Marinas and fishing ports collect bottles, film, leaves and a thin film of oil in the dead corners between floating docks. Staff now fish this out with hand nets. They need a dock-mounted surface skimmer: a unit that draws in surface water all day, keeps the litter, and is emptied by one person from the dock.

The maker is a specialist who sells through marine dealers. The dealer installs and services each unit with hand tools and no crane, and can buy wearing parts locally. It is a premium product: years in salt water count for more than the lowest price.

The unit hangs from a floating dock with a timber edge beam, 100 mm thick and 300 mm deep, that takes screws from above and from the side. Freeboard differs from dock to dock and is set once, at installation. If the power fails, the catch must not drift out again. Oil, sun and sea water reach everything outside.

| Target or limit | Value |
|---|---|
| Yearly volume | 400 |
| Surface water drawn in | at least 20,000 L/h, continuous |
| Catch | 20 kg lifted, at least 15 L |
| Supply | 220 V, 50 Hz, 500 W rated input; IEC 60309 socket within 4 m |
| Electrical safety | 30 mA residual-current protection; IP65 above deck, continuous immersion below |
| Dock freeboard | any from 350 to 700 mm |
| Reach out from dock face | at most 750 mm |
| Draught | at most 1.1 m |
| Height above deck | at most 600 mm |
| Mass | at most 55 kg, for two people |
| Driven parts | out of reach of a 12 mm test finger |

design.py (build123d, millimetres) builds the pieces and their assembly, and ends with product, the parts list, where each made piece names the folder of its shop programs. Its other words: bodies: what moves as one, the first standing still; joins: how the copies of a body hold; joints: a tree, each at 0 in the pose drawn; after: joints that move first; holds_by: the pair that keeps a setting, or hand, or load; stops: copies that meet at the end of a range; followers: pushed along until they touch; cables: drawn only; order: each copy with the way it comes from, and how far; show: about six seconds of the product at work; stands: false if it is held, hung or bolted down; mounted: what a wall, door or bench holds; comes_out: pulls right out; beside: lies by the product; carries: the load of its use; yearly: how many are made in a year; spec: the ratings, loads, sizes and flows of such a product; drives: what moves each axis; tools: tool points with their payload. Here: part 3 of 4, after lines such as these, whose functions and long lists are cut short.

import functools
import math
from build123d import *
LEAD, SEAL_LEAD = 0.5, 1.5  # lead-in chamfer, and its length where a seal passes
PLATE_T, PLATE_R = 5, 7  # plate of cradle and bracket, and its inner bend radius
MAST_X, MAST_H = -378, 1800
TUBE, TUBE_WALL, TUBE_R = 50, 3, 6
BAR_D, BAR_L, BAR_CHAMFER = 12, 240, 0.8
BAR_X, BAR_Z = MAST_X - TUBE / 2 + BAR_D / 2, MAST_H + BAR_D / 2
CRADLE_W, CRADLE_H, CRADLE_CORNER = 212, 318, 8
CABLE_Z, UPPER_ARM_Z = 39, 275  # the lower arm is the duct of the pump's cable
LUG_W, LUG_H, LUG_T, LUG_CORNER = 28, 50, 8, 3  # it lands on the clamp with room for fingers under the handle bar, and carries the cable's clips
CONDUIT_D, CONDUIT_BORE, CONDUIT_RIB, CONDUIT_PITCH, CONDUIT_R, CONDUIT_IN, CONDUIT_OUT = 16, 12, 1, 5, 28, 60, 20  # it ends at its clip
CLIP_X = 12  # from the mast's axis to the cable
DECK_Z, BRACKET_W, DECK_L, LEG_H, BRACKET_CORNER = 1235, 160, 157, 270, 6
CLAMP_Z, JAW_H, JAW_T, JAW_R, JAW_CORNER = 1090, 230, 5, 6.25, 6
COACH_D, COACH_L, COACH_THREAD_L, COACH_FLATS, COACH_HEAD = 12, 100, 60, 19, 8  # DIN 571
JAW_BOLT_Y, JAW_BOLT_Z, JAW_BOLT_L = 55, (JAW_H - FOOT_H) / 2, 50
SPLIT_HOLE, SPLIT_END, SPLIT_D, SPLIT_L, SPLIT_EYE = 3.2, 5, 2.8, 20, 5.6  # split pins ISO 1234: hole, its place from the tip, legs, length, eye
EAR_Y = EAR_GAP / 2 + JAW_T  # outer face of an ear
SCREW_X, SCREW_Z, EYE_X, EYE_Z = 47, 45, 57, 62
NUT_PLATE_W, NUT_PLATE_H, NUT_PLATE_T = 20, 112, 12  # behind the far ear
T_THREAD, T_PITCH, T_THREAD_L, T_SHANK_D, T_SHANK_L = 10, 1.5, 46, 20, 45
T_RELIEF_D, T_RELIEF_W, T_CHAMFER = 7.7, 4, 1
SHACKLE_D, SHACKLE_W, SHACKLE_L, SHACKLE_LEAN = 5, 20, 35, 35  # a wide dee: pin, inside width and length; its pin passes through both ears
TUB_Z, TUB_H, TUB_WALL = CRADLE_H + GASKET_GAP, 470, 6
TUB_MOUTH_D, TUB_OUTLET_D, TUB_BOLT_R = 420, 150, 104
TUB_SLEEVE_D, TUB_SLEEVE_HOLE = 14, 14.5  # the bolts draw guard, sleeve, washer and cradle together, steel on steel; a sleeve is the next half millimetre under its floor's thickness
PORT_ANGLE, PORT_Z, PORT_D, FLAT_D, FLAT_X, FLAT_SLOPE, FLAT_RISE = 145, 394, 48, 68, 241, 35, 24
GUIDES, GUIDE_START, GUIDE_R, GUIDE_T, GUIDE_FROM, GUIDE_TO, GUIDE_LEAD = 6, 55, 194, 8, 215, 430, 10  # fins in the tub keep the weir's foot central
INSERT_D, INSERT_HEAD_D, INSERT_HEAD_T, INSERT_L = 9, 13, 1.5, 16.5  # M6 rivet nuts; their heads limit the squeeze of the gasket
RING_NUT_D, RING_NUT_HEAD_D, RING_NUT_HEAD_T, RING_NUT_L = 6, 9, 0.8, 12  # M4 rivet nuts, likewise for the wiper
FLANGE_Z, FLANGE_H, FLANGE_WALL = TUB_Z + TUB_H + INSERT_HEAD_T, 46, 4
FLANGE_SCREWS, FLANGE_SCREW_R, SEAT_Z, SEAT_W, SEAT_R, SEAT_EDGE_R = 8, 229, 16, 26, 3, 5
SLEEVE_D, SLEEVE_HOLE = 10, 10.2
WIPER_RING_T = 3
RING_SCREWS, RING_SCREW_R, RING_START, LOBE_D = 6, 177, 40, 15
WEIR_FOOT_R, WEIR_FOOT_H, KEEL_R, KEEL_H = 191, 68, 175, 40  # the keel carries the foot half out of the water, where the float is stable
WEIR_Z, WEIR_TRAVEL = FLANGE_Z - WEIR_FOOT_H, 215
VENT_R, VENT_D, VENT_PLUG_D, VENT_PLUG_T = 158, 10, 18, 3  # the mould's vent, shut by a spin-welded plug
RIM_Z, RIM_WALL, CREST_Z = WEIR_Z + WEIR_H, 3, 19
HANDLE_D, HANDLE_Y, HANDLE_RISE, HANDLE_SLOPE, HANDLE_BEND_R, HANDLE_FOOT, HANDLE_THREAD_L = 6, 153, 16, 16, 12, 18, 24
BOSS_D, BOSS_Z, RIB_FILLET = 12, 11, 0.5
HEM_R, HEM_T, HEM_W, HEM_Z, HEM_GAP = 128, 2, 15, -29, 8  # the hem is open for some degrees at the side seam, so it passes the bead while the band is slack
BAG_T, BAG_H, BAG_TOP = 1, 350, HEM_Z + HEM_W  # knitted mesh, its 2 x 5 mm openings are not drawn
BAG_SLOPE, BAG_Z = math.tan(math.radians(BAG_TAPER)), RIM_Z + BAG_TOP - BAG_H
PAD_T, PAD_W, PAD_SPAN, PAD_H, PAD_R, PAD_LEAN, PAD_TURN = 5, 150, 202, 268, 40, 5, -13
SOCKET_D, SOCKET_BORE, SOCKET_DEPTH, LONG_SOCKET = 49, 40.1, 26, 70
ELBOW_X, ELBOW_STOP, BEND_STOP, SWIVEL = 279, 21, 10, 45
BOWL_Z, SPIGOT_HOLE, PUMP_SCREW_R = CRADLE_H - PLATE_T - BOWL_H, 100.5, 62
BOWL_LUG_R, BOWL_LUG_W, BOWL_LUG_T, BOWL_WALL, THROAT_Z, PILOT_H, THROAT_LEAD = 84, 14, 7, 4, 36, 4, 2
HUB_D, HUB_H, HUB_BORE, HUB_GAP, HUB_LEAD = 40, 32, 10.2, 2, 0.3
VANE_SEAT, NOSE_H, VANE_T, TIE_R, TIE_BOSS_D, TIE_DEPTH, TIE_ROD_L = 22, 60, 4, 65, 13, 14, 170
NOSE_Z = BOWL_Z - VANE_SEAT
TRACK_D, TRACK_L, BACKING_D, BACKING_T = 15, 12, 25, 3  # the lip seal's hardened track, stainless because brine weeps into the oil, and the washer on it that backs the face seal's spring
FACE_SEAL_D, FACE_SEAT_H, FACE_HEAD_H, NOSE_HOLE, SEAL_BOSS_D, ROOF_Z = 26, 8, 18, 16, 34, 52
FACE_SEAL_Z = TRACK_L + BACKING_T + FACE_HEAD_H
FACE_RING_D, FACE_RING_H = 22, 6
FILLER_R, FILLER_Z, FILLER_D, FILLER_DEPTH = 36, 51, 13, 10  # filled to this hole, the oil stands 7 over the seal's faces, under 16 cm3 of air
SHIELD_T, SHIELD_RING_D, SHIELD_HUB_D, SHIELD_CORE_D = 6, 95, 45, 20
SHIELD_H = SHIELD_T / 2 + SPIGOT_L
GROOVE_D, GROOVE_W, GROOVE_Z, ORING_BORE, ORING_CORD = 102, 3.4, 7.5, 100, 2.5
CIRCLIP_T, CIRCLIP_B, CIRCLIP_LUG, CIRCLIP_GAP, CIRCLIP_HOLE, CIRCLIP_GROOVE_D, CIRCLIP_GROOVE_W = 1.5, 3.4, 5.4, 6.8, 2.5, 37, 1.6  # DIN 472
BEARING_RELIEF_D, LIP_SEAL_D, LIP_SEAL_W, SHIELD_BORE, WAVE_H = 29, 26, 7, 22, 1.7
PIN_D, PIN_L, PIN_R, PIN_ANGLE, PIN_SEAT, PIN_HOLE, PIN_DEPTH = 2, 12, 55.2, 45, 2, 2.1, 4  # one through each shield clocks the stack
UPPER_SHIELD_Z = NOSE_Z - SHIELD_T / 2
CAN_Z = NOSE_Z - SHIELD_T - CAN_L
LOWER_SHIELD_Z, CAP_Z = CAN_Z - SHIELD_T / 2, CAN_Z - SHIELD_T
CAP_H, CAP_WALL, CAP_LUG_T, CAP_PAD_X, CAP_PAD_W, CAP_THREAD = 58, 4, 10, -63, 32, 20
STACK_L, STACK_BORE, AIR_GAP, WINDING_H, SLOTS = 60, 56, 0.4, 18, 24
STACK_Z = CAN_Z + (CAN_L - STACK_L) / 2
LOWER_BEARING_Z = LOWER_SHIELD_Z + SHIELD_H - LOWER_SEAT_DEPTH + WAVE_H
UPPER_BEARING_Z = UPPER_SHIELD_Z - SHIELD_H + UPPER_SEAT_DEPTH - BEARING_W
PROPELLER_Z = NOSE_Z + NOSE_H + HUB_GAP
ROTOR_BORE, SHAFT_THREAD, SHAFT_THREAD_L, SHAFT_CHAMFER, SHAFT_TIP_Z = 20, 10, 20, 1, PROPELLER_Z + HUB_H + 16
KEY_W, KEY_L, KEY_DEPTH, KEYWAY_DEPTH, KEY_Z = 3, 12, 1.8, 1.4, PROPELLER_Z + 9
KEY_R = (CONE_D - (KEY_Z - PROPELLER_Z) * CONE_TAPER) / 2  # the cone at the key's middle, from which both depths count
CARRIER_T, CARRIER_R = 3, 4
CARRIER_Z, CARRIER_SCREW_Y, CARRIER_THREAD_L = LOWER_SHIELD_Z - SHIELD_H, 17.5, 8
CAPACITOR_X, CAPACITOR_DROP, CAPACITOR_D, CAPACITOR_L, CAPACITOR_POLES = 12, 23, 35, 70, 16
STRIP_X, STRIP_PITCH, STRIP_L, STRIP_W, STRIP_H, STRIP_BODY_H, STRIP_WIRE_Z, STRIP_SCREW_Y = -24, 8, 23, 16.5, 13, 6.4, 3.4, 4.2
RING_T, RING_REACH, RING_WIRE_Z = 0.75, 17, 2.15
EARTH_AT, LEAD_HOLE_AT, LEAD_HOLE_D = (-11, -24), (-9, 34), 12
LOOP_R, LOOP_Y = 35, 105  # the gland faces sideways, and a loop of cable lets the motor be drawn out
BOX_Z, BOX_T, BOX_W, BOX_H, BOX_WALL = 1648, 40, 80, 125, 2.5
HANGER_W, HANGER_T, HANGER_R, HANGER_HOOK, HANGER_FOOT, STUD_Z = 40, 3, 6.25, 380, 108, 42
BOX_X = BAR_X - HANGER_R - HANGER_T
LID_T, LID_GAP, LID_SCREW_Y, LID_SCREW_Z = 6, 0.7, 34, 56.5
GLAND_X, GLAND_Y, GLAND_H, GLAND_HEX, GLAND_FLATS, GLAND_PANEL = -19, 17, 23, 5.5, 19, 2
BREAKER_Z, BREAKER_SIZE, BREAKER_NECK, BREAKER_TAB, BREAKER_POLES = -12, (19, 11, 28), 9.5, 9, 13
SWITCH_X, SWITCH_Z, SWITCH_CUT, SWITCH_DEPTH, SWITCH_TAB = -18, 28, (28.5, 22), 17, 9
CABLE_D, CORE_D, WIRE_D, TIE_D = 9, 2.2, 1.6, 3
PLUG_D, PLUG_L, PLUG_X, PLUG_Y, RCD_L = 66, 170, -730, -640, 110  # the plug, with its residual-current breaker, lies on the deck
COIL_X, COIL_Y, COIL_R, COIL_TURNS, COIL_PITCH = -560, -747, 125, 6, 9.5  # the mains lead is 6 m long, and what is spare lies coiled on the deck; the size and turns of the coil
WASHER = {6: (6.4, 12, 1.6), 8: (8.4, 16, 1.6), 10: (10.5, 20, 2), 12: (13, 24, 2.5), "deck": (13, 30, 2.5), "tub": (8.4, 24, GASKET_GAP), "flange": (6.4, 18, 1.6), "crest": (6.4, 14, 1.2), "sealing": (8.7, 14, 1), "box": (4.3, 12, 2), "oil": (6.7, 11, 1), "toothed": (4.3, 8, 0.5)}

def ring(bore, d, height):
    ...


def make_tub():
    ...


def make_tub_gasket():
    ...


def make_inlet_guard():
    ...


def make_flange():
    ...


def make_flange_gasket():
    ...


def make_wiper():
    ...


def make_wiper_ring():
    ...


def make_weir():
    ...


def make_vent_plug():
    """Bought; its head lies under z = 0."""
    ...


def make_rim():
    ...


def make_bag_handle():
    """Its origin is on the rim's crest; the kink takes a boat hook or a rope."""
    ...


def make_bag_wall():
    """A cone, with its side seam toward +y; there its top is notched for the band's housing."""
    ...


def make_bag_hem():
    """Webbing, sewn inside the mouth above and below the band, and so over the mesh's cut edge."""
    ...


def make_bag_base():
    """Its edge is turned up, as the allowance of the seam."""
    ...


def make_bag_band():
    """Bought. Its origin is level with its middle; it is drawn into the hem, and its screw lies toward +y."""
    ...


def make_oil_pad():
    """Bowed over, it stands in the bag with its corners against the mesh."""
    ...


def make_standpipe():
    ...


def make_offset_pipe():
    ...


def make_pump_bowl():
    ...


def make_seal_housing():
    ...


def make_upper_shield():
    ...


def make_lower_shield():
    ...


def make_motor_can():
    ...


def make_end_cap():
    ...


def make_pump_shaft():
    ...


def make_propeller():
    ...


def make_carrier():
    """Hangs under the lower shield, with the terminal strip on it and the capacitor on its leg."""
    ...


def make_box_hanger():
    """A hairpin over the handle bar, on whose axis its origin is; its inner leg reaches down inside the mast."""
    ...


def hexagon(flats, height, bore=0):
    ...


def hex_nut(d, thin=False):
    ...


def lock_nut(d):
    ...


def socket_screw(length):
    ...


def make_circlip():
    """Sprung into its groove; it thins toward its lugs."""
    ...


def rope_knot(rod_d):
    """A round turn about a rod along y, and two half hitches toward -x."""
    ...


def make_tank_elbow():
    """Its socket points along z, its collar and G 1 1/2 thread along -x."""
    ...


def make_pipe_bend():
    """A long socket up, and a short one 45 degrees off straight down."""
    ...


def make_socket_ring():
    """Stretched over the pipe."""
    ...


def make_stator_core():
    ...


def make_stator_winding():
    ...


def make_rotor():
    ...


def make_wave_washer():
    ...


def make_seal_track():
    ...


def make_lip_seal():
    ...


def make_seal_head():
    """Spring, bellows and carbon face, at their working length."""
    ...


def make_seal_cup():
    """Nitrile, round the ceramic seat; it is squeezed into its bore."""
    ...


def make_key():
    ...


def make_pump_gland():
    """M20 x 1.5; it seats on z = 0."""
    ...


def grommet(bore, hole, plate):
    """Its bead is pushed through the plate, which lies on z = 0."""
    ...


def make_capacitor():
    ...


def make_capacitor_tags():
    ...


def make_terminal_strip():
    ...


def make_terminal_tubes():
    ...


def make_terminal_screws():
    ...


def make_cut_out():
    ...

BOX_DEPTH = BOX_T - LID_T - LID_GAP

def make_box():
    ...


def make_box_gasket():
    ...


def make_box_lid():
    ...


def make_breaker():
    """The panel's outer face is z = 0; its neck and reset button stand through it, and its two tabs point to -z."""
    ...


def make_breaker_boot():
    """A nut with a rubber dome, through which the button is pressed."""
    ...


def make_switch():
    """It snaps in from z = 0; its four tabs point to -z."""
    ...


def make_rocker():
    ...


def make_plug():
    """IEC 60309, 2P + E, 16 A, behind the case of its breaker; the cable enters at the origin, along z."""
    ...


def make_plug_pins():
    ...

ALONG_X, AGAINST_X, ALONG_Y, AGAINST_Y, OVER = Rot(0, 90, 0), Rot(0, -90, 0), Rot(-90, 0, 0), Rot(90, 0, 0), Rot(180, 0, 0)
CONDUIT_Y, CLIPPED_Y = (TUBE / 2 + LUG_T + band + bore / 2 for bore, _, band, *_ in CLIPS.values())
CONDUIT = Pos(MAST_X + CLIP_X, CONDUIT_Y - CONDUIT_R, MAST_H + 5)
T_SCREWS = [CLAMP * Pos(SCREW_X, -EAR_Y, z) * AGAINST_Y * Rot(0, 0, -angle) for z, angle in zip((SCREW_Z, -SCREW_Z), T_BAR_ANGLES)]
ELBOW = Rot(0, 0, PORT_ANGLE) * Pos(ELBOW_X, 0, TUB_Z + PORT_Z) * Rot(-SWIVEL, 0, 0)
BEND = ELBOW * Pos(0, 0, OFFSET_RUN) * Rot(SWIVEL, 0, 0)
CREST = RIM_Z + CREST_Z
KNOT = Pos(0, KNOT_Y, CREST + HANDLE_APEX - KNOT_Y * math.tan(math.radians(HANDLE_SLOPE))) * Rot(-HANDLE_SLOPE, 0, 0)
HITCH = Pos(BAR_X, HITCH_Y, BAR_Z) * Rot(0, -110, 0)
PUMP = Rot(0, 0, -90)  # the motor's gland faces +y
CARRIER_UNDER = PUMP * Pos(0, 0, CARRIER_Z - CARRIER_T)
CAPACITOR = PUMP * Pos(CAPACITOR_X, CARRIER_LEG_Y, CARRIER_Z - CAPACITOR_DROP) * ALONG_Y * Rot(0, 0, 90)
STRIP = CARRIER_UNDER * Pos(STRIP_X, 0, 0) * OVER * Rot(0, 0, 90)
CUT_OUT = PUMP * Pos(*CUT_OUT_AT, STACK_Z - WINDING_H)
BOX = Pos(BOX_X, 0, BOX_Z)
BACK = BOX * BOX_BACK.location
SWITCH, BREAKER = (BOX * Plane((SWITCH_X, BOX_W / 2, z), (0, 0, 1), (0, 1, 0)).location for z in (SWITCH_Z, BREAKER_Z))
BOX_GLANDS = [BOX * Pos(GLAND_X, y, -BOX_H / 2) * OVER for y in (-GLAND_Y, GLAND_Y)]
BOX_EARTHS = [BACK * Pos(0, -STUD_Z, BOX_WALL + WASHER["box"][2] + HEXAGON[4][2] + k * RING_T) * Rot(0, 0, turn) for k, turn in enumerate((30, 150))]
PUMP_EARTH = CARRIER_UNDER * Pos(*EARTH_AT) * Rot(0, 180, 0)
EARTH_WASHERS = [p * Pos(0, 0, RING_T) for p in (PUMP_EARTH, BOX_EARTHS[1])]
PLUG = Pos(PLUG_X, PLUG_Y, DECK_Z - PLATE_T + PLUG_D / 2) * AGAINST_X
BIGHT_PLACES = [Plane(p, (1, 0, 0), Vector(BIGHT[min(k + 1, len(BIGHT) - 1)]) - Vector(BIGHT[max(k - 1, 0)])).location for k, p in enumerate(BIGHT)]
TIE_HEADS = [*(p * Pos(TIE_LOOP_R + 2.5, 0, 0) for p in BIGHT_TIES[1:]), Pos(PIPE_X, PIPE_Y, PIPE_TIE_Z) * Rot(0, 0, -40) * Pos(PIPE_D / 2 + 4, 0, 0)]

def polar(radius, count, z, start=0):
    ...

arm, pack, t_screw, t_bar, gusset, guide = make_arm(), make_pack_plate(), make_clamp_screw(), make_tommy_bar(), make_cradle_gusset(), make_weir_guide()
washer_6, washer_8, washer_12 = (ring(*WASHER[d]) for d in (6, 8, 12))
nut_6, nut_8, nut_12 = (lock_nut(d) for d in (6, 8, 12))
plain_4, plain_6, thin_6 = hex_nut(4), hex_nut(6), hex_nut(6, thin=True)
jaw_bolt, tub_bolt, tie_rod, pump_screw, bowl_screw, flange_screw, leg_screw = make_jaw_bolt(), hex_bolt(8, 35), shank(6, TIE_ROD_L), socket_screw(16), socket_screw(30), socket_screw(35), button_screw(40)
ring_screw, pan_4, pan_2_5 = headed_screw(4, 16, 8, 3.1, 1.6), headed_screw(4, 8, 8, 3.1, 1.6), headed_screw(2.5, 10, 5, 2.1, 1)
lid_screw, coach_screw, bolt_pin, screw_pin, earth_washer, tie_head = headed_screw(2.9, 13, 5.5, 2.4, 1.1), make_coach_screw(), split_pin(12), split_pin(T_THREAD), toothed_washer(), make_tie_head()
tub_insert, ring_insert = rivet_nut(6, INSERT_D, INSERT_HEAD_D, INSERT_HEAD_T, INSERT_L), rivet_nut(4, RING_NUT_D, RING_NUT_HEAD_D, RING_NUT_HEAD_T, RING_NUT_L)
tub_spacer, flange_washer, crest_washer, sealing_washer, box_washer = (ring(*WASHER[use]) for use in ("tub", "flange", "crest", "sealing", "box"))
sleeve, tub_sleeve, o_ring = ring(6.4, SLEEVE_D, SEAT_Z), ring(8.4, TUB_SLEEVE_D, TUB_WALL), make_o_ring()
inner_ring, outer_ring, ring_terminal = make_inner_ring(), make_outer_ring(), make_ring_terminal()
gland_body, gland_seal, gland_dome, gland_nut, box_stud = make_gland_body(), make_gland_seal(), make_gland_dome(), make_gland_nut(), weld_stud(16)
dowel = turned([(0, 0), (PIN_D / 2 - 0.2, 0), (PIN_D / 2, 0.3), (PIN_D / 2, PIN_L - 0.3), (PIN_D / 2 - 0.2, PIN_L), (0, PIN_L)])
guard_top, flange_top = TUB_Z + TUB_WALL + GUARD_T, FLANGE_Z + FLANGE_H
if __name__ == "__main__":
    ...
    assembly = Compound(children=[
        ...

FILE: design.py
        Pos(0, 0, BOWL_Z) * Rot(0, 0, 45) * make_pump_bowl(),  # Pump bowl-1
        *[p * pump_screw for p in polar(PUMP_SCREW_R, 4, CRADLE_H)],  # Pump screw
        *[p * OVER * bowl_screw for p in polar(BOWL_LUG_R, 4, NOSE_Z, 45)],  # Bowl screw
        PUMP * Pos(0, 0, NOSE_Z) * make_seal_housing(),  # Seal housing-1
        PUMP * Pos(FILLER_R, 0, NOSE_Z + FILLER_Z) * ring(*WASHER["oil"]),  # Oil plug seal-1
        PUMP * Pos(FILLER_R, 0, NOSE_Z + FILLER_Z + WASHER["oil"][2]) * socket_screw(8),  # Oil plug-1
        Pos(0, 0, NOSE_Z + FACE_SEAL_Z) * ring(13.5, FACE_RING_D, FACE_RING_H),  # Face seal seat-1
        Pos(0, 0, NOSE_Z + FACE_SEAL_Z) * make_seal_cup(),  # Face seal cup-1
        Pos(0, 0, NOSE_Z + FACE_SEAL_Z - FACE_HEAD_H) * make_seal_head(),  # Face seal head-1
        Pos(0, 0, NOSE_Z + TRACK_L) * ring(12, BACKING_D, BACKING_T),  # Seal backing washer-1
        Pos(0, 0, NOSE_Z) * make_seal_track(),  # Seal track-1
        Pos(0, 0, UPPER_BEARING_Z - CIRCLIP_T) * make_circlip(),  # Circlip-1
        PUMP * Pos(0, 0, UPPER_SHIELD_Z) * make_upper_shield(),  # Upper shield-1
        Pos(0, 0, UPPER_SHIELD_Z + SHIELD_H - LIP_SEAL_W - LEAD) * make_lip_seal(),  # Lip seal-1
        PUMP * Pos(0, 0, LOWER_SHIELD_Z) * make_lower_shield(),  # Lower shield-1
        PUMP * Pos(*LEAD_HOLE_AT, LOWER_SHIELD_Z - SHIELD_T / 2) * grommet(8, LEAD_HOLE_D, SHIELD_T),  # Lead grommet-1
        *[Pos(0, 0, z + way * GROOVE_Z) * o_ring for z in (LOWER_SHIELD_Z, UPPER_SHIELD_Z) for way in (-1, 1)],  # O-ring
        *[PUMP * p * dowel for z in (LOWER_SHIELD_Z, UPPER_SHIELD_Z) for p in polar(PIN_R, 1, z - PIN_L / 2, PIN_ANGLE)],  # Dowel
        PUMP * Pos(0, 0, CAN_Z) * make_motor_can(),  # Motor can-1
        Pos(0, 0, STACK_Z) * make_stator_core(),  # Stator core-1
        Pos(0, 0, STACK_Z) * make_stator_winding(),  # Stator winding-1
        CUT_OUT * make_cut_out(),  # Thermal cut-out-1
        Pos(0, 0, STACK_Z) * make_rotor(),  # Rotor-1
        Pos(0, 0, LOWER_BEARING_Z) * make_pump_shaft(),  # Pump shaft-1
        *[Pos(0, 0, z) * inner_ring for z in (LOWER_BEARING_Z, UPPER_BEARING_Z)],  # Bearing inner ring
        *[Pos(0, 0, z) * outer_ring for z in (LOWER_BEARING_Z, UPPER_BEARING_Z)],  # Bearing outer ring
        Pos(0, 0, LOWER_BEARING_Z - WAVE_H) * make_wave_washer(),  # Wave washer-1
        Pos(KEY_R - KEY_DEPTH, 0, KEY_Z) * ALONG_X * make_key(),  # Key-1
        Pos(0, 0, PROPELLER_Z) * make_propeller(),  # Propeller-1

        Pos(0, 0, PROPELLER_Z + HUB_H) * ring(*WASHER[SHAFT_THREAD]),  # Propeller washer-1
        Pos(0, 0, PROPELLER_Z + HUB_H + WASHER[SHAFT_THREAD][2]) * lock_nut(SHAFT_THREAD),  # Propeller nut-1
        PUMP * Pos(0, 0, CAP_Z) * make_end_cap(),  # End cap-1
        *[p * OVER * tie_rod for p in polar(TIE_R, 4, NOSE_Z + TIE_DEPTH - 3 - TIE_ROD_L, 45)],  # Tie rod
        *[p * OVER * washer_6 for p in polar(TIE_R, 4, CAP_Z - CAP_LUG_T, 45)],  # Tie washer
        *[p * OVER * nut_6 for p in polar(TIE_R, 4, CAP_Z - CAP_LUG_T - WASHER[6][2], 45)],  # Tie nut
        PUMP * Pos(CAP_PAD_X, 0, CABLE_Z) * AGAINST_X * make_pump_gland(),  # Pump gland-1
        PUMP * Pos(0, 0, CARRIER_Z) * make_carrier(),  # Carrier-1
        *[CARRIER_UNDER * Pos(0, y, 0) * OVER * pan_4 for y in (-CARRIER_SCREW_Y, CARRIER_SCREW_Y)],  # Carrier screw
        CAPACITOR * make_capacitor(),  # Capacitor-1
        CAPACITOR * make_capacitor_tags(),  # Capacitor tags-1
        CAPACITOR * Pos(0, 0, -CARRIER_T) * OVER * hex_nut(8, thin=True),  # Capacitor nut-1
        STRIP * make_terminal_strip(),  # Terminal strip-1
        STRIP * make_terminal_tubes(),  # Terminal tubes-1
        STRIP * make_terminal_screws(),  # Terminal screws-1
        *[STRIP * Pos(x, 0, STRIP_BODY_H) * pan_2_5 for x in (-STRIP_PITCH / 2, STRIP_PITCH / 2)],  # Strip screw
        *[p * ring_terminal for p in (PUMP_EARTH, *BOX_EARTHS)],  # Earth ring terminal
        *[p * earth_washer for p in EARTH_WASHERS],  # Earth washer
        EARTH_WASHERS[0] * Pos(0, 0, WASHER["toothed"][2]) * pan_4,  # Earth screw-1
        EARTH_WASHERS[1] * Pos(0, 0, WASHER["toothed"][2]) * plain_4,  # Earth nut-1
        Pos(0, 0, CRADLE_H) * make_tub_gasket(),  # Tub gasket-1
        *[p * tub_spacer for p in polar(TUB_BOLT_R, 4, CRADLE_H, 45)],  # Tub spacer
        Pos(0, 0, TUB_Z) * make_tub(),  # Tub-1
        *[p * tub_sleeve for p in polar(TUB_BOLT_R, 4, TUB_Z, 45)],  # Tub sleeve
        *[p * Pos(0, GUIDE_T / 2, 0) * AGAINST_Y * guide for p in polar(0, GUIDES, TUB_Z, GUIDE_START)],  # Weir guide
        Pos(0, 0, TUB_Z + TUB_WALL) * make_inlet_guard(),  # Inlet guard-1
        *[p * sealing_washer for p in polar(TUB_BOLT_R, 4, guard_top, 45)],  # Sealing washer
        *[p * tub_bolt for p in polar(TUB_BOLT_R, 4, guard_top + WASHER["sealing"][2], 45)],  # Tub bolt
        *[p * OVER * washer_8 for p in polar(TUB_BOLT_R, 4, CRADLE_H - PLATE_T, 45)],  # Tub washer
        *[p * OVER * nut_8 for p in polar(TUB_BOLT_R, 4, CRADLE_H - PLATE_T - WASHER[8][2], 45)],  # Tub nut
        *[p * tub_insert for p in polar(FLANGE_SCREW_R, FLANGE_SCREWS, TUB_Z + TUB_H)],  # Rivet nut
        Pos(0, 0, TUB_Z + TUB_H) * make_flange_gasket(),  # Flange gasket-1
        Pos(0, 0, FLANGE_Z) * make_flange(),  # Flange-1
        *[p * sleeve for p in polar(FLANGE_SCREW_R, FLANGE_SCREWS, FLANGE_Z)],  # Flange sleeve
        *[p * flange_washer for p in polar(FLANGE_SCREW_R, FLANGE_SCREWS, FLANGE_Z + SEAT_Z)],  # Flange washer
        *[p * flange_screw for p in polar(FLANGE_SCREW_R, FLANGE_SCREWS, FLANGE_Z + SEAT_Z + WASHER["flange"][2])],  # Flange screw
        *[p * ring_insert for p in polar(RING_SCREW_R, RING_SCREWS, flange_top, RING_START)],  # Wiper rivet nut
        Pos(0, 0, flange_top) * make_wiper(),  # Wiper-1
        Pos(0, 0, flange_top + RING_NUT_HEAD_T) * make_wiper_ring(),  # Wiper ring-1
        *[p * ring_screw for p in polar(RING_SCREW_R, RING_SCREWS, flange_top + RING_NUT_HEAD_T + WIPER_RING_T, RING_START)],  # Wiper screw
        ELBOW * make_tank_elbow(),  # Tank elbow-1
        ELBOW * Pos(FLAT_X - TUB_WALL - ELBOW_X, 0, 0) * AGAINST_X * hexagon(54, 10, 47.8),  # Elbow nut-1
        ELBOW * Pos(0, 0, ELBOW_STOP) * make_offset_pipe(),  # Offset pipe-1
        BEND * make_pipe_bend(),  # Pipe bend-1
        BEND * Pos(0, 0, BEND_STOP) * make_standpipe(),  # Standpipe-1
        BEND * Pos(0, 0, BEND_STOP + LONG_SOCKET) * make_socket_ring(),  # Socket ring-1
        Pos(0, 0, WEIR_Z) * make_weir(),  # Weir-1
        Pos(VENT_R, 0, WEIR_Z - KEEL_H) * make_vent_plug(),  # Vent plug-1
        Pos(0, 0, RIM_Z) * make_rim(),  # Rim-1
        Pos(0, 0, CREST) * make_bag_handle(),  # Bag handle-1
        *[Pos(0, y, CREST) * crest_washer for y in (-HANDLE_Y, HANDLE_Y)],  # Handle upper washer
        *[Pos(0, y, CREST + WASHER["crest"][2]) * thin_6 for y in (-HANDLE_Y, HANDLE_Y)],  # Handle thin nut
        *[Pos(0, y, RIM_Z + BOSS_Z) * OVER * washer_6 for y in (-HANDLE_Y, HANDLE_Y)],  # Handle lower washer
        *[Pos(0, y, RIM_Z + BOSS_Z - WASHER[6][2]) * OVER * nut_6 for y in (-HANDLE_Y, HANDLE_Y)],  # Handle lock nut
        Pos(0, 0, BAG_Z) * make_bag_wall(),  # Bag wall-1
        Pos(0, 0, BAG_Z) * make_bag_base(),  # Bag base-1
        Pos(0, 0, RIM_Z + HEM_Z) * make_bag_hem(),  # Bag hem-1
        Pos(0, 0, RIM_Z + HEM_Z + HEM_W / 2) * make_bag_band(),  # Bag band-1
        Pos(0, 0, BAG_Z + BAG_T) * Rot(0, 0, PAD_TURN) * make_oil_pad(),  # Oil pad-1
        KNOT * rope_knot(HANDLE_D),  # Rope knot-1
        HITCH * rope_knot(BAR_D),  # Rope hitch-1
        Pos(BAR_X, 0, BAR_Z) * make_box_hanger(),  # Box hanger-1
        *[BACK * Pos(0, z, 0) * box_stud for z in (-STUD_Z, STUD_Z)],  # Box stud
        BOX * make_box(),  # Switch box-1
        *[BACK * Pos(0, z, BOX_WALL) * box_washer for z in (-STUD_Z, STUD_Z)],  # Box sealing washer
        *[BACK * Pos(0, z, BOX_WALL + WASHER["box"][2]) * plain_4 for z in (-STUD_Z, STUD_Z)],  # Box nut
        BACK * Pos(0, 0, BOX_DEPTH) * make_box_gasket(),  # Box gasket-1
        BACK * Pos(0, 0, BOX_T - LID_T) * make_box_lid(),  # Box lid-1
        *[BACK * Pos(0, 0, BOX_T - 2.7) * p * lid_screw for p in GridLocations(2 * LID_SCREW_Y, 2 * LID_SCREW_Z, 2, 2)],  # Lid screw
        *[p * gland_body for p in BOX_GLANDS],  # Gland body
        *[p * gland_seal for p in BOX_GLANDS],  # Gland seal
        *[p * gland_dome for p in BOX_GLANDS],  # Gland dome
        *[p * Pos(0, 0, GLAND_PANEL - BOX_WALL) * gland_nut for p in BOX_GLANDS],  # Gland nut
        BREAKER * make_breaker(),  # Breaker-1
        BREAKER * make_breaker_boot(),  # Breaker boot-1
        SWITCH * make_switch(),  # Switch-1
        SWITCH * make_rocker(),  # Switch rocker-1
        PLUG * make_plug(),  # Plug-1
        PLUG * Pos(0, 0, PLUG_L) * make_plug_pins(),  # Plug pins-1
    ])


# ---------------------------------------------------------------- product
def made(name, material, finish, **more):
    return {name: {"folder": name.lower().replace(" ", "_"), "material": material, "finish": finish, **more}}


def bought(name, what, material="stainless steel 316", finish="stainless steel", **more):
    return {name: {"bought": what, "material": material, "finish": finish, **more}}


def thread(male, d, pitch, start, end):
    return {"male": male, "d": d, "pitch": pitch, "from": list(start), "to": list(end)}


def copies(name, count, first=1):
    return [f"{name}-{k}" for k in range(first, first + count)]


def put(names, way=None, travel=0, **more):
    return {"put": [names] if isinstance(names, str) else names, **({"from": list(way), "travel": travel} if way else {}), **more}


def at(place, *point):
    return list((place * Pos(*point)).position)


def heading(place, *way):
    return list((place * Pos(*way)).position - place.position)


def cable(d, finish, *legs):
    """Each leg is a body and its points; a point may be followed by the cable's direction there."""
    points = [(body, Vector(*p[:3]), p[3:]) for body, *run in legs for p in run]
    chords = [(b[1] - a[1]).normalized() for a, b in zip(points, points[1:])]
    ways = [Vector(*way) if way else before + after for (_, _, way), before, after in zip(points, chords[-1:] + chords, chords + chords[:1])]
    return {"d": d, "finish": finish, "through": [[body, list(p), list(way.normalized())] for (body, p, _), way in zip(points, ways)]}


def end(place, point, way):
    """A point and a direction on a placed piece."""
    return (*at(place, *point), *heading(place, *way))


PX, NX, PY, NY, PZ, NZ = (1, 0, 0), (-1, 0, 0), (0, 1, 0), (0, -1, 0), (0, 0, 1), (0, 0, -1)
STEEL, BRIGHT, CAST = "stainless steel 316", "stainless steel", "#a9adb0 stainless steel"
MOTOR = "frameless two-pole capacitor-run induction motor, stator and cage rotor 106 x 60, 220 V 50 Hz, 500 W in, 370 W out, 2.5 A, 2850 rpm"
BOX_UNIT = "enclosure 125 x 80 x 40, IP66, with lid and gasket, holes cut to order"
CAPACITOR_UNIT, STRIP_UNIT = "motor run capacitor 10 uF 450 V, 35 x 70, tags, M8 stud", "terminal strip, 3 poles, 2.5 mm2, 450 V, 24 A"
SWITCH_UNIT, PLUG_UNIT = "sealed rocker switch 31 x 25, cut-out 28.5 x 22, 2-pole, 250 V 16 A, IP65", "mains plug IEC 60309, 2P + E, 230 V 16 A, with built-in two-pole 30 mA residual-current breaker, IP67"
GLAND_UNIT, SEAT_UNIT = "cable gland M16 x 1.5, cable 4.5 to 10 mm, nylon, IP68", "mechanical shaft seal 12 mm: ceramic seat 26 x 8 in its nitrile cup"
BEARING_UNIT, BEND_UNIT = "deep-groove ball bearing 6202-2Z/C3, 15 x 35 x 11", "pipe bend 45 degrees, 40 mm, solvent sockets, one of them long and with a lip ring"
BREAKER_UNIT = "thermal overload breaker 250 V 3 A, push to reset, 19 x 11 x 28, 3/8 inch neck with sealing boot, 6.3 mm tabs"
SHACKLE_UNIT = f"wide dee shackle {SHACKLE_D} mm, {SHACKLE_W} x {SHACKLE_L} inside, with screw pin, A4"
COACH_SCREW = {"grams": 95, "threads": [thread(True, COACH_D, -5, (0, 0, COACH_THREAD_L - COACH_L), (0, 0, -COACH_L))]}
STRIP_SCREWS = [(k * STRIP_PITCH, y) for k in (-1, 0, 1) for y in (-STRIP_SCREW_Y, STRIP_SCREW_Y)]
PIPE_GREY = "#5d6166 plastic"
MAST_DOWN, MAST_UP = MAST_H - LUG_H - CLAMP_Z - JAW_H / 2, CLAMP_Z - JAW_H / 2 - UPPER_ARM_Z - TUBE / 2
SCREW_OUT = 360 * (T_THREAD_L - SPLIT_END - SPLIT_D / 2 - 2 * EAR_Y - NUT_PLATE_T) / T_PITCH
POLE_Z, SPLIT = CARRIER_Z - CARRIER_T - STRIP_WIRE_Z, (CAP_PAD_X + 8, 0, CABLE_Z, *PX)
POLE_OUT, POLE_IN = STRIP_X - STRIP_W / 2, STRIP_X + STRIP_W / 2
LEAD_X, LEAD_Y = LEAD_HOLE_AT
BOX_FLOOR, BREAKER_REACH = BOX_Z - BOX_H / 2, BOX_WALL + BREAKER_SIZE[2] + BREAKER_TAB
MAINS_IN, PUMP_OUT = ((BOX_X + GLAND_X, y, BOX_FLOOR + 8) for y in (GLAND_Y, -GLAND_Y))
DECK = DECK_Z - PLATE_T + CABLE_D / 2


def bight(strand):
    return [at(place * Rot(0, 0, 120 * strand), 0, 0.6 * CABLE_D, 0) for place in BIGHT_PLACES]


def coil():
    """The spare turns of the mains lead, from the top down; they lie on the loop of the pump's cable."""
    return [end(Pos(COIL_X, COIL_Y, DECK + COIL_PITCH * (1 + angle / 360)) * Rot(0, 0, angle), (0, COIL_R, 0), PX) for angle in range(360 * COIL_TURNS, -1, -45)]


def in_pump(*points):
    """Points, with or without a direction, as the motor's own pieces have them."""
    return [end(PUMP, p[:3], p[3:]) if p[3:] else at(PUMP, *p) for p in points]


def cable_tie(*loop):
    return cable(TIE_D, "white plastic", ("mast", *loop, loop[0]))


product = {
    "name": "Floating trash skimmer bin",
    "yearly": 400,
    # All rubber that the oil film reaches is nitrile.
    # Castings are CF8M, "foam" is closed-cell NBR, "fabric" is knitted HDPE mesh (the hem polyester webbing), and "felt" is melt-blown polypropylene
    "pieces": {
        **made("Deck bracket", STEEL, BRIGHT), **made("Pack plate", STEEL, BRIGHT), **made("Clamp jaw", STEEL, BRIGHT), **made("Near jaw", STEEL, BRIGHT),
        **made("Nut plate", STEEL, BRIGHT, threads=[thread(False, T_THREAD, T_PITCH, (0, y, 0), (0, y, NUT_PLATE_T)) for y in (-SCREW_Z, SCREW_Z)]),
        **made("Clamp screw", STEEL, BRIGHT, threads=[thread(True, T_THREAD, T_PITCH, (0, 0, -T_RELIEF_W), (0, 0, -T_THREAD_L))]),
        **made("Tommy bar", STEEL, BRIGHT), **made("Mast", STEEL, BRIGHT), **made("Arm", STEEL, BRIGHT), **made("Handle bar", STEEL, BRIGHT), **made("Cradle", STEEL, BRIGHT), **made("Front leg", STEEL, BRIGHT),
        **made("Cradle gusset", STEEL, BRIGHT), **made("Stop lug", STEEL, BRIGHT),
        **made("Pump bowl", STEEL, CAST), **made("Seal housing", STEEL, CAST, threads=[thread(False, 6, 1, at(p, 0, 0, 0), at(p, 0, 0, TIE_DEPTH)) for p in polar(TIE_R, 4, 0, 45)]), **made("Upper shield", STEEL, BRIGHT), **made("Lower shield", STEEL, BRIGHT),
        **made("Motor can", STEEL, BRIGHT), **made("End cap", STEEL, CAST), **made("Pump shaft", STEEL, BRIGHT), **made("Propeller", STEEL, BRIGHT), **made("Carrier", STEEL, BRIGHT),
        **made("Tub", "HDPE", "#141516 plastic"), **made("Weir guide", "HDPE", "#141516 plastic"), **made("Tub gasket", "foam", "black foam"), **made("Inlet guard", STEEL, BRIGHT),
        **made("Flange", "HDPE", "#59636e plastic"), **made("Flange gasket", "foam", "black foam"), **made("Wiper", "rubber NBR", "black rubber"), **made("Wiper ring", STEEL, BRIGHT),
        **made("Offset pipe", "PVC", PIPE_GREY), **made("Standpipe", "PVC", PIPE_GREY),
        **made("Weir", "HDPE", "#f0ac08 plastic"), **made("Rim", "HDPE", "#17171a plastic"), **made("Bag handle", STEEL, BRIGHT),
        **made("Bag wall", "fabric", "#5c6a22 fabric"), **made("Bag hem", "fabric", "#5c6a22 fabric"), **made("Bag base", "fabric", "#5c6a22 fabric"), **made("Oil pad", "felt", "white felt"), **made("Box hanger", STEEL, BRIGHT),
        **bought("Deck bolt", "coach screw DIN 571 12 x 100, A4", **COACH_SCREW), **bought("Deck washer", "wide washer M12, 30 x 2.5, A4"), **bought("Face bolt", "coach screw DIN 571 12 x 100, A4", **COACH_SCREW), **bought("Face washer", "ISO7089 M12"),
        **bought("Jaw bolt", f"hexagon bolt M12 x {JAW_BOLT_L} with split pin hole, DIN 933 S, A4", threads=[thread(True, 12, 1.75, (0, 0, 0), (0, 0, -JAW_BOLT_L))]), **bought("Jaw washer", "ISO7089 M12"), **bought("Jaw nut", "ISO7040 M12"),
        **bought("Bolt split pin", "opened split pin ISO1234 3.2 x 20, in 12 mm pin, A4", grams=1.4), **bought("Screw split pin", "opened split pin ISO1234 3.2 x 20, in 10 mm pin, A4", grams=1.4),
        **bought("Conduit", "corrugated conduit 16 x 12, UV-proof, cut to 170", "PA6", "black plastic", flexible=True), **bought("Tie head", "head of a cable tie 3.6 x 300, nylon", "PA6", "white plastic"),
        **bought("Conduit clip", "nylon P-clip 16 mm, 12 wide, M5, black", "PA6", "black plastic", flexible=True), **bought("Conduit clip screw", "ISO7045 M5x8"),
        **bought("Cable clip", "nylon P-clip 8 mm, 10 wide, M4, black", "PA6", "black plastic", flexible=True), **bought("Cable clip screw", "ISO7045 M4x8"),
        **bought("Vent plug", "spin-weld plug for a 10 mm hole, polyethylene", "HDPE", "#f0ac08 plastic"),
        **bought("Tether", "link chain DIN5685-C 3 x 26 with two 4 mm quick links, A4", grams=70),
        **bought("Shackle", SHACKLE_UNIT, threads=[thread(False, SHACKLE_D, 0.8, (0, SHACKLE_W / 2, 0), (0, SHACKLE_W / 2 + SHACKLE_D, 0))]),
        **bought("Shackle pin", SHACKLE_UNIT, threads=[thread(True, SHACKLE_D, 0.8, (0, 0, 2 - SHACKLE_W - SHACKLE_D), (0, 0, -SHACKLE_W - 2 * SHACKLE_D))]),
        **bought("Grommet", "rubber grommet for a 20 mm hole, 20 x 12, 5 mm panel", "rubber NBR", "black rubber", flexible=True),
        **bought("Mast grommet", "rubber grommet for a 20 mm hole, 20 x 12, 3 mm panel", "rubber NBR", "black rubber", flexible=True),
        **bought("Lead grommet", "rubber grommet for a 12 mm hole, 12 x 8, 6 mm panel", "rubber EPDM", "black rubber", flexible=True),
        **bought("Anode", "zinc bar anode 160 x 24 x 12, two holes", "zinc", "zinc"), **bought("Leg screw", "ISO7380 M6x40"), **bought("Leg nut", "ISO4032 M6"), **bought("Anode nut", "ISO7040 M6"),
        **bought("Pump screw", "ISO4762 M6x16"), **bought("Bowl screw", "ISO4762 M6x30"), **bought("Tie rod", f"ROD M6x{TIE_ROD_L}"), **bought("Tie washer", "ISO7089 M6"), **bought("Tie nut", "ISO7040 M6"),
        **bought("Dowel", f"ISO2338 {PIN_D}x{PIN_L}"), **bought("Oil plug", "ISO4762 M6x8"), **bought("Oil plug seal", "bonded seal M6, 11 x 1, A4 and nitrile"),
        **bought("Face seal seat", SEAT_UNIT, "ceramic", "white ceramic", grams=5), **bought("Face seal cup", SEAT_UNIT, "rubber NBR", "black rubber"),
        **bought("Face seal head", "mechanical shaft seal 12 mm: sprung carbon face on nitrile bellows, 24 x 18", "rubber NBR", "black rubber", grams=14),
        **bought("Lip seal", "rotary shaft seal 15 x 26 x 7, type A, nbr", "rubber NBR", "black rubber", grams=5.5), **bought("Seal backing washer", "washer DIN 1440 12 x 25 x 3, A4"),
        **bought("Seal track", "stainless inner ring IR 12 x 15 x 12, 1.4034, hardened 54 HRC, ground free of lead", "stainless steel 420"),
        **bought("Circlip", "bore circlip DIN 472 35 x 1.5, groove 37 x 1.6", "spring steel", "blackened spring steel", grams=3.3),
        **bought("O-ring", f"ORING {ORING_BORE}x{ORING_CORD}", "rubber NBR", "black rubber"),
        **bought("Stator core", MOTOR, "electrical steel M400-50A", "dark grey steel", grams=2350), **bought("Stator winding", MOTOR, "copper", "copper", grams=1150), **bought("Rotor", MOTOR, "electrical steel M400-50A", "aluminium", grams=950),
        **bought("Thermal cut-out", "winding thermal cut-out 130 C, 250 V 16 A inductive, self-resetting", "PBT", "white plastic", grams=3),
        **bought("Bearing inner ring", BEARING_UNIT, "bearing steel 100Cr6", "bright steel"), **bought("Bearing outer ring", BEARING_UNIT, "bearing steel 100Cr6", "bright steel"),
        **bought("Wave washer", "wave spring washer for bearing 6202, 34.6 x 29 x 0.4, 60 N", "spring steel", "bright steel", grams=0.9, flexible=True),
        **bought("Key", f"parallel key DIN6885 A {KEY_W} x {KEY_W} x {KEY_L}, A4", grams=0.8), **bought("Propeller washer", f"ISO7089 M{SHAFT_THREAD}"), **bought("Propeller nut", f"ISO7040 M{SHAFT_THREAD}"),
        **bought("Pump gland", "stainless cable gland M20 x 1.5 with O-ring, cable 7 to 13 mm, IP68", grams=47, threads=[thread(True, 20, 1.5, (0, 0, 0), (0, 0, -7))]),
        **bought("Carrier screw", "ISO7045 M4x8"), **bought("Earth screw", "ISO7045 M4x8"), **bought("Earth washer", "toothed lock washer DIN 6798 A, M4, A4"), **bought("Earth nut", "ISO4032 M4"), **bought("Strip screw", "ISO7045 M2.5x10"),
        **bought("Capacitor", CAPACITOR_UNIT, "PP", "white plastic", grams=77, threads=[thread(True, 8, 1.25, (0, 0, -10), (0, 0, 0))]), **bought("Capacitor tags", CAPACITOR_UNIT, "tinned brass", "tinned", grams=2.9), **bought("Capacitor nut", "ISO4035 M8"),
        **bought("Terminal strip", STRIP_UNIT, "PA6", "white plastic", grams=2.6), **bought("Terminal tubes", STRIP_UNIT, "brass", "brass", grams=2.9, threads=[thread(False, 2.5, 0.45, (x, y, 4.8), (x, y, 5.42)) for x, y in STRIP_SCREWS]),
        **bought("Terminal screws", STRIP_UNIT, "zinc steel", "zinc steel", grams=1.1, threads=[thread(True, 2.5, 0.45, (x, y, 4.8), (x, y, 9.75)) for x, y in STRIP_SCREWS]),
        **bought("Earth ring terminal", "crimp ring terminal M4, 0.5-1.5 mm2", "copper, tinned", "tin", grams=0.7),
        **bought("Sealing washer", "bonded seal M8, 14 x 1, A4 and nitrile"), **bought("Tub sleeve", f"round spacer M8 x {TUB_WALL}, bore 8.4, outside {TUB_SLEEVE_D}, A4"),
        **bought("Tub spacer", "wide washer DIN9021 M8, 24 x 2, A4"), **bought("Tub bolt", "ISO4017 M8x35"), **bought("Tub washer", "ISO7089 M8"), **bought("Tub nut", "ISO7040 M8"),
        **bought("Rivet nut", "blind rivet nut M6, flat head, sheet 4-6.5, A4", grams=4.7, threads=[thread(False, 6, 1, (0, 0, -0.6 * INSERT_L), (0, 0, -INSERT_L))]),
        **bought("Wiper rivet nut", "blind rivet nut M4, flat head, sheet 3-5, A4", threads=[thread(False, 4, 0.7, (0, 0, -0.6 * RING_NUT_L), (0, 0, -RING_NUT_L))]),
        **bought("Flange sleeve", f"round spacer M6 x {SEAT_Z}, bore 6.4, outside {SLEEVE_D}, A4"), **bought("Flange washer", "wide washer DIN9021 M6, 18 x 1.6, A4"), **bought("Flange screw", "ISO4762 M6x35"), **bought("Wiper screw", "ISO7045 M4x16"),
        **bought("Tank elbow", "tank elbow 90 degrees, G 1 1/2 to 40 mm solvent socket, with sealing collar", "PVC", PIPE_GREY, threads=[thread(True, 47.8, 2.309, (FLAT_X - ELBOW_X, 0, 0), (FLAT_X - ELBOW_X - 20, 0, 0))]),
        **bought("Elbow nut", "back nut G 1 1/2", "PVC", PIPE_GREY, threads=[thread(False, 47.8, 2.309, (0, 0, 0), (0, 0, 10))]),
        **bought("Pipe bend", BEND_UNIT, "PVC", PIPE_GREY), **bought("Socket ring", BEND_UNIT, "rubber NBR", "black rubber"),
        **bought("Handle upper washer", "plain washer NF E 25-514 M, M6, 14 x 1.2, A4"), **bought("Handle lower washer", "ISO7089 M6"),
        **bought("Handle thin nut", "ISO4035 M6"), **bought("Handle lock nut", "ISO7040 M6"), **bought("Bag band", "worm-drive hose clamp DIN 3017, 250 to 270, band 9 x 0.7, 7 mm hexagon, A4", flexible=True),
        **bought("Rope knot", "polypropylene rope 9 mm, knotted", "rope", "#e0952f rope", grams=12), **bought("Rope hitch", "polypropylene rope 9 mm, hitched", "rope", "#e0952f rope", grams=14),
        **bought("Box stud", "weld stud M4 x 16, ISO 13918 PT, A4", threads=[thread(True, 4, 0.7, (0, 0, 2), (0, 0, 16))]), **bought("Box sealing washer", "sealing washer M4, 12 x 2, A4 with bonded EPDM"), **bought("Box nut", "ISO4032 M4"),
        **bought("Switch box", BOX_UNIT, "PC V0", "#232426 plastic"), **bought("Box gasket", BOX_UNIT, "foam", "black foam"), **bought("Box lid", BOX_UNIT, "PC V0", "#232426 plastic"), **bought("Lid screw", "TAPPING 2.9x13"),
        **bought("Gland body", GLAND_UNIT, "PA6", "black plastic", grams=3.3, threads=[thread(True, 16, 1.5, (0, 0, 1), (0, 0, -7))]), **bought("Gland seal", GLAND_UNIT, "rubber", "black rubber", grams=1.0),
        **bought("Gland dome", GLAND_UNIT, "PA6", "black plastic", grams=2.1), **bought("Gland nut", GLAND_UNIT, "PA6", "black plastic", grams=1.3, threads=[thread(False, 16, 1.5, (0, 0, -GLAND_PANEL), (0, 0, -GLAND_PANEL - 5))]),
        **bought("Breaker", BREAKER_UNIT, "PA6", "black plastic", grams=10, threads=[thread(True, BREAKER_NECK, 0.94, (0, 0, -BOX_WALL), (0, 0, 8 - BOX_WALL))]),
        **bought("Breaker boot", BREAKER_UNIT, "silicone", "black rubber", grams=3, threads=[thread(False, BREAKER_NECK, 0.94, (0, 0, 0), (0, 0, 4))]),
        **bought("Switch", SWITCH_UNIT, "PA6", "black plastic", grams=11), **bought("Switch rocker", SWITCH_UNIT, "PA6", "red plastic", grams=3.6),
        **bought("Plug", PLUG_UNIT, "PA6", "#27508f plastic", grams=330), **bought("Plug pins", PLUG_UNIT, "brass", "nickel", grams=17),
    },
    "bodies": {
        "dock": ["Deck bracket-1", "Deck washer-1", "Deck bolt-1", *copies("Face washer", 2), *copies("Face bolt", 2), *copies("Pack plate", 4), "Clamp jaw-1", "Near jaw-1", "Nut plate-1",
                 *copies("Jaw bolt", 4), *copies("Jaw washer", 4), *copies("Jaw nut", 4), *copies("Bolt split pin", 4), "Shackle-1", "Shackle pin-1", "Tether-1", "Plug-1", "Plug pins-1"],
        "upper screw": ["Clamp screw-1", "Tommy bar-1", "Screw split pin-1"],
        "lower screw": ["Clamp screw-2", "Tommy bar-2", "Screw split pin-2"],
        "mast": ["Mast-1", *copies("Arm", 2), "Handle bar-1", "Cradle-1", "Front leg-1", "Grommet-1", "Mast grommet-1", "Anode-1", *copies("Leg screw", 2), *copies("Leg nut", 2), *copies("Anode nut", 2), "Rope hitch-1",
                 *copies("Cradle gusset", 2), "Stop lug-1", "Conduit-1", "Conduit clip-1", "Conduit clip screw-1", "Cable clip-1", "Cable clip screw-1", *copies("Tie head", len(TIE_HEADS)),
                 "Pump bowl-1", *copies("Pump screw", 4), *copies("Bowl screw", 4), "Seal housing-1", "Oil plug seal-1", "Oil plug-1", "Face seal seat-1", "Face seal cup-1", "Lead grommet-1", "Upper shield-1", "Lip seal-1", "Lower shield-1", *copies("O-ring", 4),
                 *copies("Dowel", 2), "Motor can-1", "Stator core-1", "Stator winding-1", "Thermal cut-out-1", *copies("Bearing outer ring", 2), "Circlip-1", "Wave washer-1", "End cap-1", *copies("Tie rod", 4), *copies("Tie washer", 4), *copies("Tie nut", 4), "Pump gland-1",
                 "Carrier-1", *copies("Carrier screw", 2), "Capacitor-1", "Capacitor tags-1", "Capacitor nut-1", "Terminal strip-1", "Terminal tubes-1", "Terminal screws-1", *copies("Strip screw", 2), "Earth ring terminal-1", "Earth washer-1", "Earth screw-1",
                 "Tub gasket-1", *copies("Tub spacer", 4), "Tub-1", *copies("Tub sleeve", 4), *copies("Weir guide", GUIDES), "Inlet guard-1", *copies("Sealing washer", 4), *copies("Tub bolt", 4), *copies("Tub washer", 4), *copies("Tub nut", 4),
                 *copies("Rivet nut", FLANGE_SCREWS), "Flange gasket-1", "Flange-1", *copies("Flange sleeve", FLANGE_SCREWS), *copies("Flange washer", FLANGE_SCREWS), *copies("Flange screw", FLANGE_SCREWS),
                 *copies("Wiper rivet nut", RING_SCREWS), "Wiper-1", "Wiper ring-1", *copies("Wiper screw", RING_SCREWS), "Tank elbow-1", "Elbow nut-1", "Offset pipe-1", "Pipe bend-1", "Socket ring-1", "Standpipe-1"],
        "rotor": ["Pump shaft-1", "Rotor-1", *copies("Bearing inner ring", 2), "Seal track-1", "Seal backing washer-1", "Face seal head-1", "Key-1", "Propeller-1", "Propeller washer-1", "Propeller nut-1"],
        "weir": ["Weir-1", "Vent plug-1"],
        "bag": ["Rim-1", "Bag handle-1", *copies("Handle thin nut", 2), *copies("Handle upper washer", 2), *copies("Handle lower washer", 2), *copies("Handle lock nut", 2), "Bag wall-1", "Bag hem-1", "Bag base-1", "Bag band-1", "Oil pad-1", "Rope knot-1"],
        "box": ["Box hanger-1", *copies("Box stud", 2), "Switch box-1", *copies("Box sealing washer", 2), *copies("Box nut", 2), "Earth washer-2", "Earth nut-1", "Box gasket-1", "Box lid-1", *copies("Lid screw", 4), *[name for part in ("body", "seal", "dome", "nut") for name in copies(f"Gland {part}", 2)],
                "Breaker-1", "Breaker boot-1", "Switch-1", "Switch rocker-1", *copies("Earth ring terminal", 2, 2)],
    },

    "joins": [
        # TIG welds, pickled and passivated
        *[[a, b, "weld"] for a in copies("Arm", 2) for b in ("Mast-1", "Cradle-1")], *[[a, "Cradle-1", "weld"] for a in copies("Cradle gusset", 2)], ["Handle bar-1", "Mast-1", "weld"], ["Stop lug-1", "Mast-1", "weld"],
        ["Nut plate-1", "Clamp jaw-1", "weld"], *[[a, b, "weld"] for a in ("Clamp jaw-1", "Near jaw-1") for b in copies("Pack plate", 2)], *[[a, "Deck bracket-1", "weld"] for a in copies("Jaw bolt", 4)],
        *[[f"Tommy bar-{k}", f"Clamp screw-{k}", "weld"] for k in (1, 2)],
        ["Tether-1", "Deck bracket-1", "linked"], ["Tether-1", "Shackle-1", "linked"], ["Conduit clip-1", "Conduit-1", "clamp"], ["Grommet-1", "Cradle-1", "snap"], ["Mast grommet-1", "Mast-1", "snap"],
        # the stator is shrunk in, the rubber of the seals is squeezed in, and the cut-out is laced and varnished to the winding
        ["Stator core-1", "Motor can-1", "press"], ["Rotor-1", "Pump shaft-1", "press"], *[[a, "Pump shaft-1", "press"] for a in (*copies("Bearing inner ring", 2), "Seal track-1", "Face seal head-1")],
        ["Circlip-1", "Upper shield-1", "snap"], ["Lip seal-1", "Upper shield-1", "press"], ["Face seal cup-1", "Seal housing-1", "press"], ["Lead grommet-1", "Lower shield-1", "snap"], ["Thermal cut-out-1", "Stator winding-1", "glue"],
        # a rivet nut is upset behind the wall; its bulge is not drawn
        *[[a, "Tub-1", "crimp"] for a in copies("Rivet nut", FLANGE_SCREWS)], *[[a, "Flange-1", "crimp"] for a in copies("Wiper rivet nut", RING_SCREWS)],
        # the fins are set on a jig and hot-air welded; the plug is spun in once the float is cold
        *[[a, "Tub-1", "weld"] for a in copies("Weir guide", GUIDES)], ["Vent plug-1", "Weir-1", "weld"],
        # solvent cement
        ["Offset pipe-1", "Tank elbow-1", "glue"], ["Offset pipe-1", "Pipe bend-1", "glue"], ["Standpipe-1", "Pipe bend-1", "glue"], ["Socket ring-1", "Standpipe-1", "press"],
        # the net is sewn apart from the rim, is shut into its groove by the band, and is changed at the dock with a 7 mm nut driver
        ["Bag base-1", "Bag wall-1", "sew"], ["Bag hem-1", "Bag wall-1", "sew"], ["Bag band-1", "Bag hem-1", "clamp"], ["Oil pad-1", "Bag base-1", "rests"],
        # knot and hitch are the tied ends of the one lifting rope
        ["Rope knot-1", "Bag handle-1", "linked"], ["Rope hitch-1", "Handle bar-1", "linked"],
        # the studs are welded by capacitor discharge
        *[[a, "Box hanger-1", "weld"] for a in copies("Box stud", 2)], ["Switch-1", "Switch box-1", "snap"],
    ],
    "joints": [
        *[{"name": f"{name} clamp", "type": "screw", "on": "dock", "moves": f"{name} screw", "at": at(place, 0, 0, 0), "axis": list(NY), "pitch": T_PITCH, "range": [0, SCREW_OUT]} for name, place in zip(("upper", "lower"), T_SCREWS)],
        # 4 N m on each tommy bar, just over a turn, springs each cheek onto the mast with 5.5 kN: at a friction of 0.2 they hold 2.2 kN, and still 1.5 kN with twice the play.
        # From -45 to -545 suits freeboards of 320 to 820.
        # The height is set ashore, with the unit on its side; then it is hung on the bracket's four bolts by its clamp, and lifted off them for service.
        {"name": "mast", "type": "slide", "on": "dock", "moves": "mast", "at": [MAST_X, 0, CLAMP_Z], "axis": list(PZ), "range": [-MAST_DOWN, MAST_UP], "after": {"upper clamp": 720, "lower clamp": 720}, "holds_by": ["Near jaw-1", "Mast-1"]},
        {"name": "pump", "type": "hinge", "on": "mast", "moves": "rotor", "at": [0, 0, STACK_Z], "axis": list(PZ)},
        # a float of 11 L under 3.3 kg: the flooded tub holds it up, and it sinks as the pump draws the tub down
        {"name": "weir", "type": "slide", "on": "mast", "moves": "weir", "at": [0, 0, FLANGE_Z + FLANGE_H / 2], "axis": list(PZ), "range": [-WEIR_TRAVEL, 0], "holds_by": "load"},
        {"name": "bag", "type": "slide", "on": "weir", "moves": "bag", "at": [0, 0, RIM_Z], "axis": list(PZ), "range": [0, 380], "comes_out": True},
        # the box hangs on the handle bar; below a setting of -272 its hanger stands on the clamp, and the mast runs on down past it
        {"name": "box", "type": "slide", "on": "mast", "moves": "box", "at": [BAR_X, 0, BAR_Z], "axis": list(PZ), "range": [0, HANGER_HOOK], "comes_out": True},
    ],
    "stops": [
        {"joint": "mast", "at": -MAST_DOWN, "between": ["Stop lug-1", "Clamp jaw-1"]}, {"joint": "mast", "at": MAST_UP, "between": ["Arm-2", "Clamp jaw-1"]}, {"joint": "box", "at": 0, "between": ["Box hanger-1", "Handle bar-1"]},
        *[{"joint": f"{name} clamp", "at": SCREW_OUT, "between": [f"Screw split pin-{k}", "Nut plate-1"]} for k, name in enumerate(("upper", "lower"), 1)],
        {"joint": "weir", "at": 0, "between": ["Weir-1", "Flange-1"]}, {"joint": "weir", "at": -WEIR_TRAVEL, "between": ["Weir-1", "Tub-1"]}, {"joint": "bag", "at": 0, "between": ["Rim-1", "Weir-1"]},
    ],
    "followers": [{"joint": "box", "between": ["Box hanger-1", "Pack plate-1"], "toward": -1}],
    # Direct drive, anticlockwise from above. The propeller sweeps 37 mm a turn through 52 cm2, and lifts 25,000 L/h against 0.5 m.
    # That takes about 140 W of the motor's 370; the rest is reserve for weed and fouling.
    "drives": [{"joint": "pump", "by": ["Stator core-1", "Rotor-1"], "rated": 1.2, "peak": 2.4, "speed": 17100, "brake": False}],
    "tools": [{"on": "Bag base-1", "at": [0, 0, BAG_Z + BAG_T], "payload_kg": 20}],
    "carries": [{"on": ["Rim-1"], "newtons": 200}],
    # One rail: shore power, 220 V 50 Hz, 2.5 A running and 10 A at the start, on 3 x 1.5 mm2 rubber cable.
    # Plug with its 30 mA residual-current breaker - two-pole switch, which is the stop - 3 A breaker in the live core - pump cable, through the mast - terminal strip in the end cap.
    # A jam draws 10 A: the breaker opens within 10 s, before the winding is hot, and stays open until it is reset by hand.
    # Live - thermal cut-out - common end of the windings; neutral - main winding, and through the capacitor the auxiliary winding.
    # Earth - stud on the hanger - screw on the carrier, both under toothed washers; pump, cradle and mast are bolted metal to metal. No brake, encoder or board.
    "cables": [
        cable(CABLE_D, "black rubber", ("dock", end(PLUG, (0, 0, 38), NZ), end(PLUG, (0, 0, -5), NZ), *coil()), ("mast", *bight(1)[::-1], (-430, -8, 1420)),
              ("box", (*MAINS_IN[:2], BOX_FLOOR - 50, *PZ), (*MAINS_IN, *PZ))),
        cable(CABLE_D, "black rubber", ("box", (*PUMP_OUT, *NZ), (*PUMP_OUT[:2], BOX_FLOOR - 50, *NZ)), ("mast", (-423, -26, 1420), *bight(2)),
              ("dock", (-515, -642, DECK), (-600, -690, DECK), (-665, -675, DECK), (-660, -615, DECK), (-595, -602, DECK), (-520, -603, DECK)),
              ("mast", *bight(0)[::-1], (-415, -14, 1375), (-416, 26, 1430), (-388, 42, 1520), (MAST_X + CLIP_X, CLIPPED_Y, MAST_H - 90, *PZ), (MAST_X + CLIP_X, CLIPPED_Y, MAST_H - 42, *PZ),
               *[end(CONDUIT * Rot(angle, 0, 0), (0, CONDUIT_R, 0), PZ) for angle in range(0, 181, 45)], end(CONDUIT, (0, -CONDUIT_R, -CONDUIT_IN), NZ),
               (-376, 0, 1300, *NZ), (-382, 0, 400, *NZ), (-390, 0, CABLE_Z + 32, *NZ), (-358, 0, CABLE_Z, *PX), (-CRADLE_W / 2, 0, CABLE_Z, *PX),
               (-2 * LOOP_R, LOOP_R + 1, CABLE_Z, *PY), (-2 * LOOP_R, LOOP_Y, CABLE_Z, *PY), (-LOOP_R, LOOP_Y + LOOP_R, CABLE_Z, *PX), (0, LOOP_Y, CABLE_Z, *NY), *in_pump(SPLIT))),
        *[cable(CORE_D, finish, ("mast", *in_pump(SPLIT, (POLE_OUT - 1, y, POLE_Z, *PX), (POLE_OUT + 5, y, POLE_Z, *PX)))) for finish, y in (("brown plastic", -STRIP_PITCH), ("blue plastic", 0))],
        cable(CORE_D, "green plastic", ("mast", *in_pump(SPLIT, (-42, -13, 48)), end(PUMP_EARTH, (RING_REACH, 0, RING_WIRE_Z), NX), end(PUMP_EARTH, (RING_REACH - 7, 0, RING_WIRE_Z), NX))),
        cable(WIRE_D, "brown plastic", ("mast", end(CUT_OUT, (11, 0, -2), PX), end(CUT_OUT, (18, -9, -2), NY), end(CUT_OUT, (18, -15, 4), PZ))),
        *[cable(WIRE_D, finish, ("mast", start, *in_pump((LEAD_X + dx, LEAD_Y, LOWER_SHIELD_Z + 6, *NZ), (LEAD_X + dx, LEAD_Y, CARRIER_Z + 1, *NZ), (LEAD_X + dx, LEAD_Y - 10, POLE_Z - 2, *NY), (LEAD_X + 2, y + 7, POLE_Z - 1, *NY), (POLE_IN + 0.5, y, POLE_Z, *NX), (POLE_IN - 5, y, POLE_Z, *NX))))
          for finish, start, dx, y in (("brown plastic", end(CUT_OUT, (-11, 0, -2), NX), 2, -STRIP_PITCH), ("blue plastic", end(PUMP, (LEAD_X, LEAD_Y + 3, STACK_Z - WINDING_H), NZ), 0, 0), ("black plastic", end(PUMP, (LEAD_X - 2, LEAD_Y + 3, STACK_Z - WINDING_H), NZ), -2, STRIP_PITCH))],
        cable(WIRE_D, "black plastic", ("mast", end(CAPACITOR, (-CAPACITOR_POLES / 2, 3.5, CAPACITOR_L + 5), PY), *in_pump((-22, 34, 50), (-41, 16, POLE_Z, *NY), (POLE_OUT - 1, STRIP_PITCH, POLE_Z, *PX), (POLE_OUT + 5, STRIP_PITCH, POLE_Z, *PX)))),
        cable(WIRE_D, "blue plastic", ("mast", end(CAPACITOR, (CAPACITOR_POLES / 2, 3.5, CAPACITOR_L + 5), PY), *in_pump((-12, 28, 36), (-8, 9, 50, 0, -1, 0.5), (POLE_IN + 0.5, 0, POLE_Z, *NX), (POLE_IN - 5, 0, POLE_Z, *NX)))),
        *[cable(CORE_D, finish, ("box", (*MAINS_IN, *PZ), end(BREAKER, (0, -10, -26 - 2 * side), PX), end(SWITCH, (-14, side * 4 - 2, -36), PX), end(SWITCH, (0, side * 5.5, -SWITCH_DEPTH - SWITCH_TAB), PZ))) for finish, side in (("brown plastic", 1), ("blue plastic", -1))],
        cable(CORE_D, "brown plastic", ("box", end(SWITCH, (10, 5.5, -SWITCH_DEPTH - SWITCH_TAB), NZ), end(SWITCH, (-10, 3, -54), NX), end(BREAKER, (BREAKER_POLES / 2, 0, -BREAKER_REACH), PZ))),
        cable(CORE_D, "brown plastic", ("box", end(BREAKER, (-BREAKER_POLES / 2, 0, -BREAKER_REACH), NZ), (*PUMP_OUT, *NZ))),
        cable(CORE_D, "blue plastic", ("box", end(SWITCH, (10, -5.5, -SWITCH_DEPTH - SWITCH_TAB), NZ), end(SWITCH, (-20, -5.5, -62), NX), (*PUMP_OUT, *NZ))),
        *[cable(CORE_D, "green plastic", ("box", (*gland, *PZ), end(place, (RING_REACH + 9, -4 * side, 13), (0, 1 * side, -0.4)), end(place, (RING_REACH, 0, RING_WIRE_Z), NX), end(place, (RING_REACH - 7, 0, RING_WIRE_Z), NX))) for gland, place, side in zip((PUMP_OUT, MAINS_IN), BOX_EARTHS, (1, -1))],
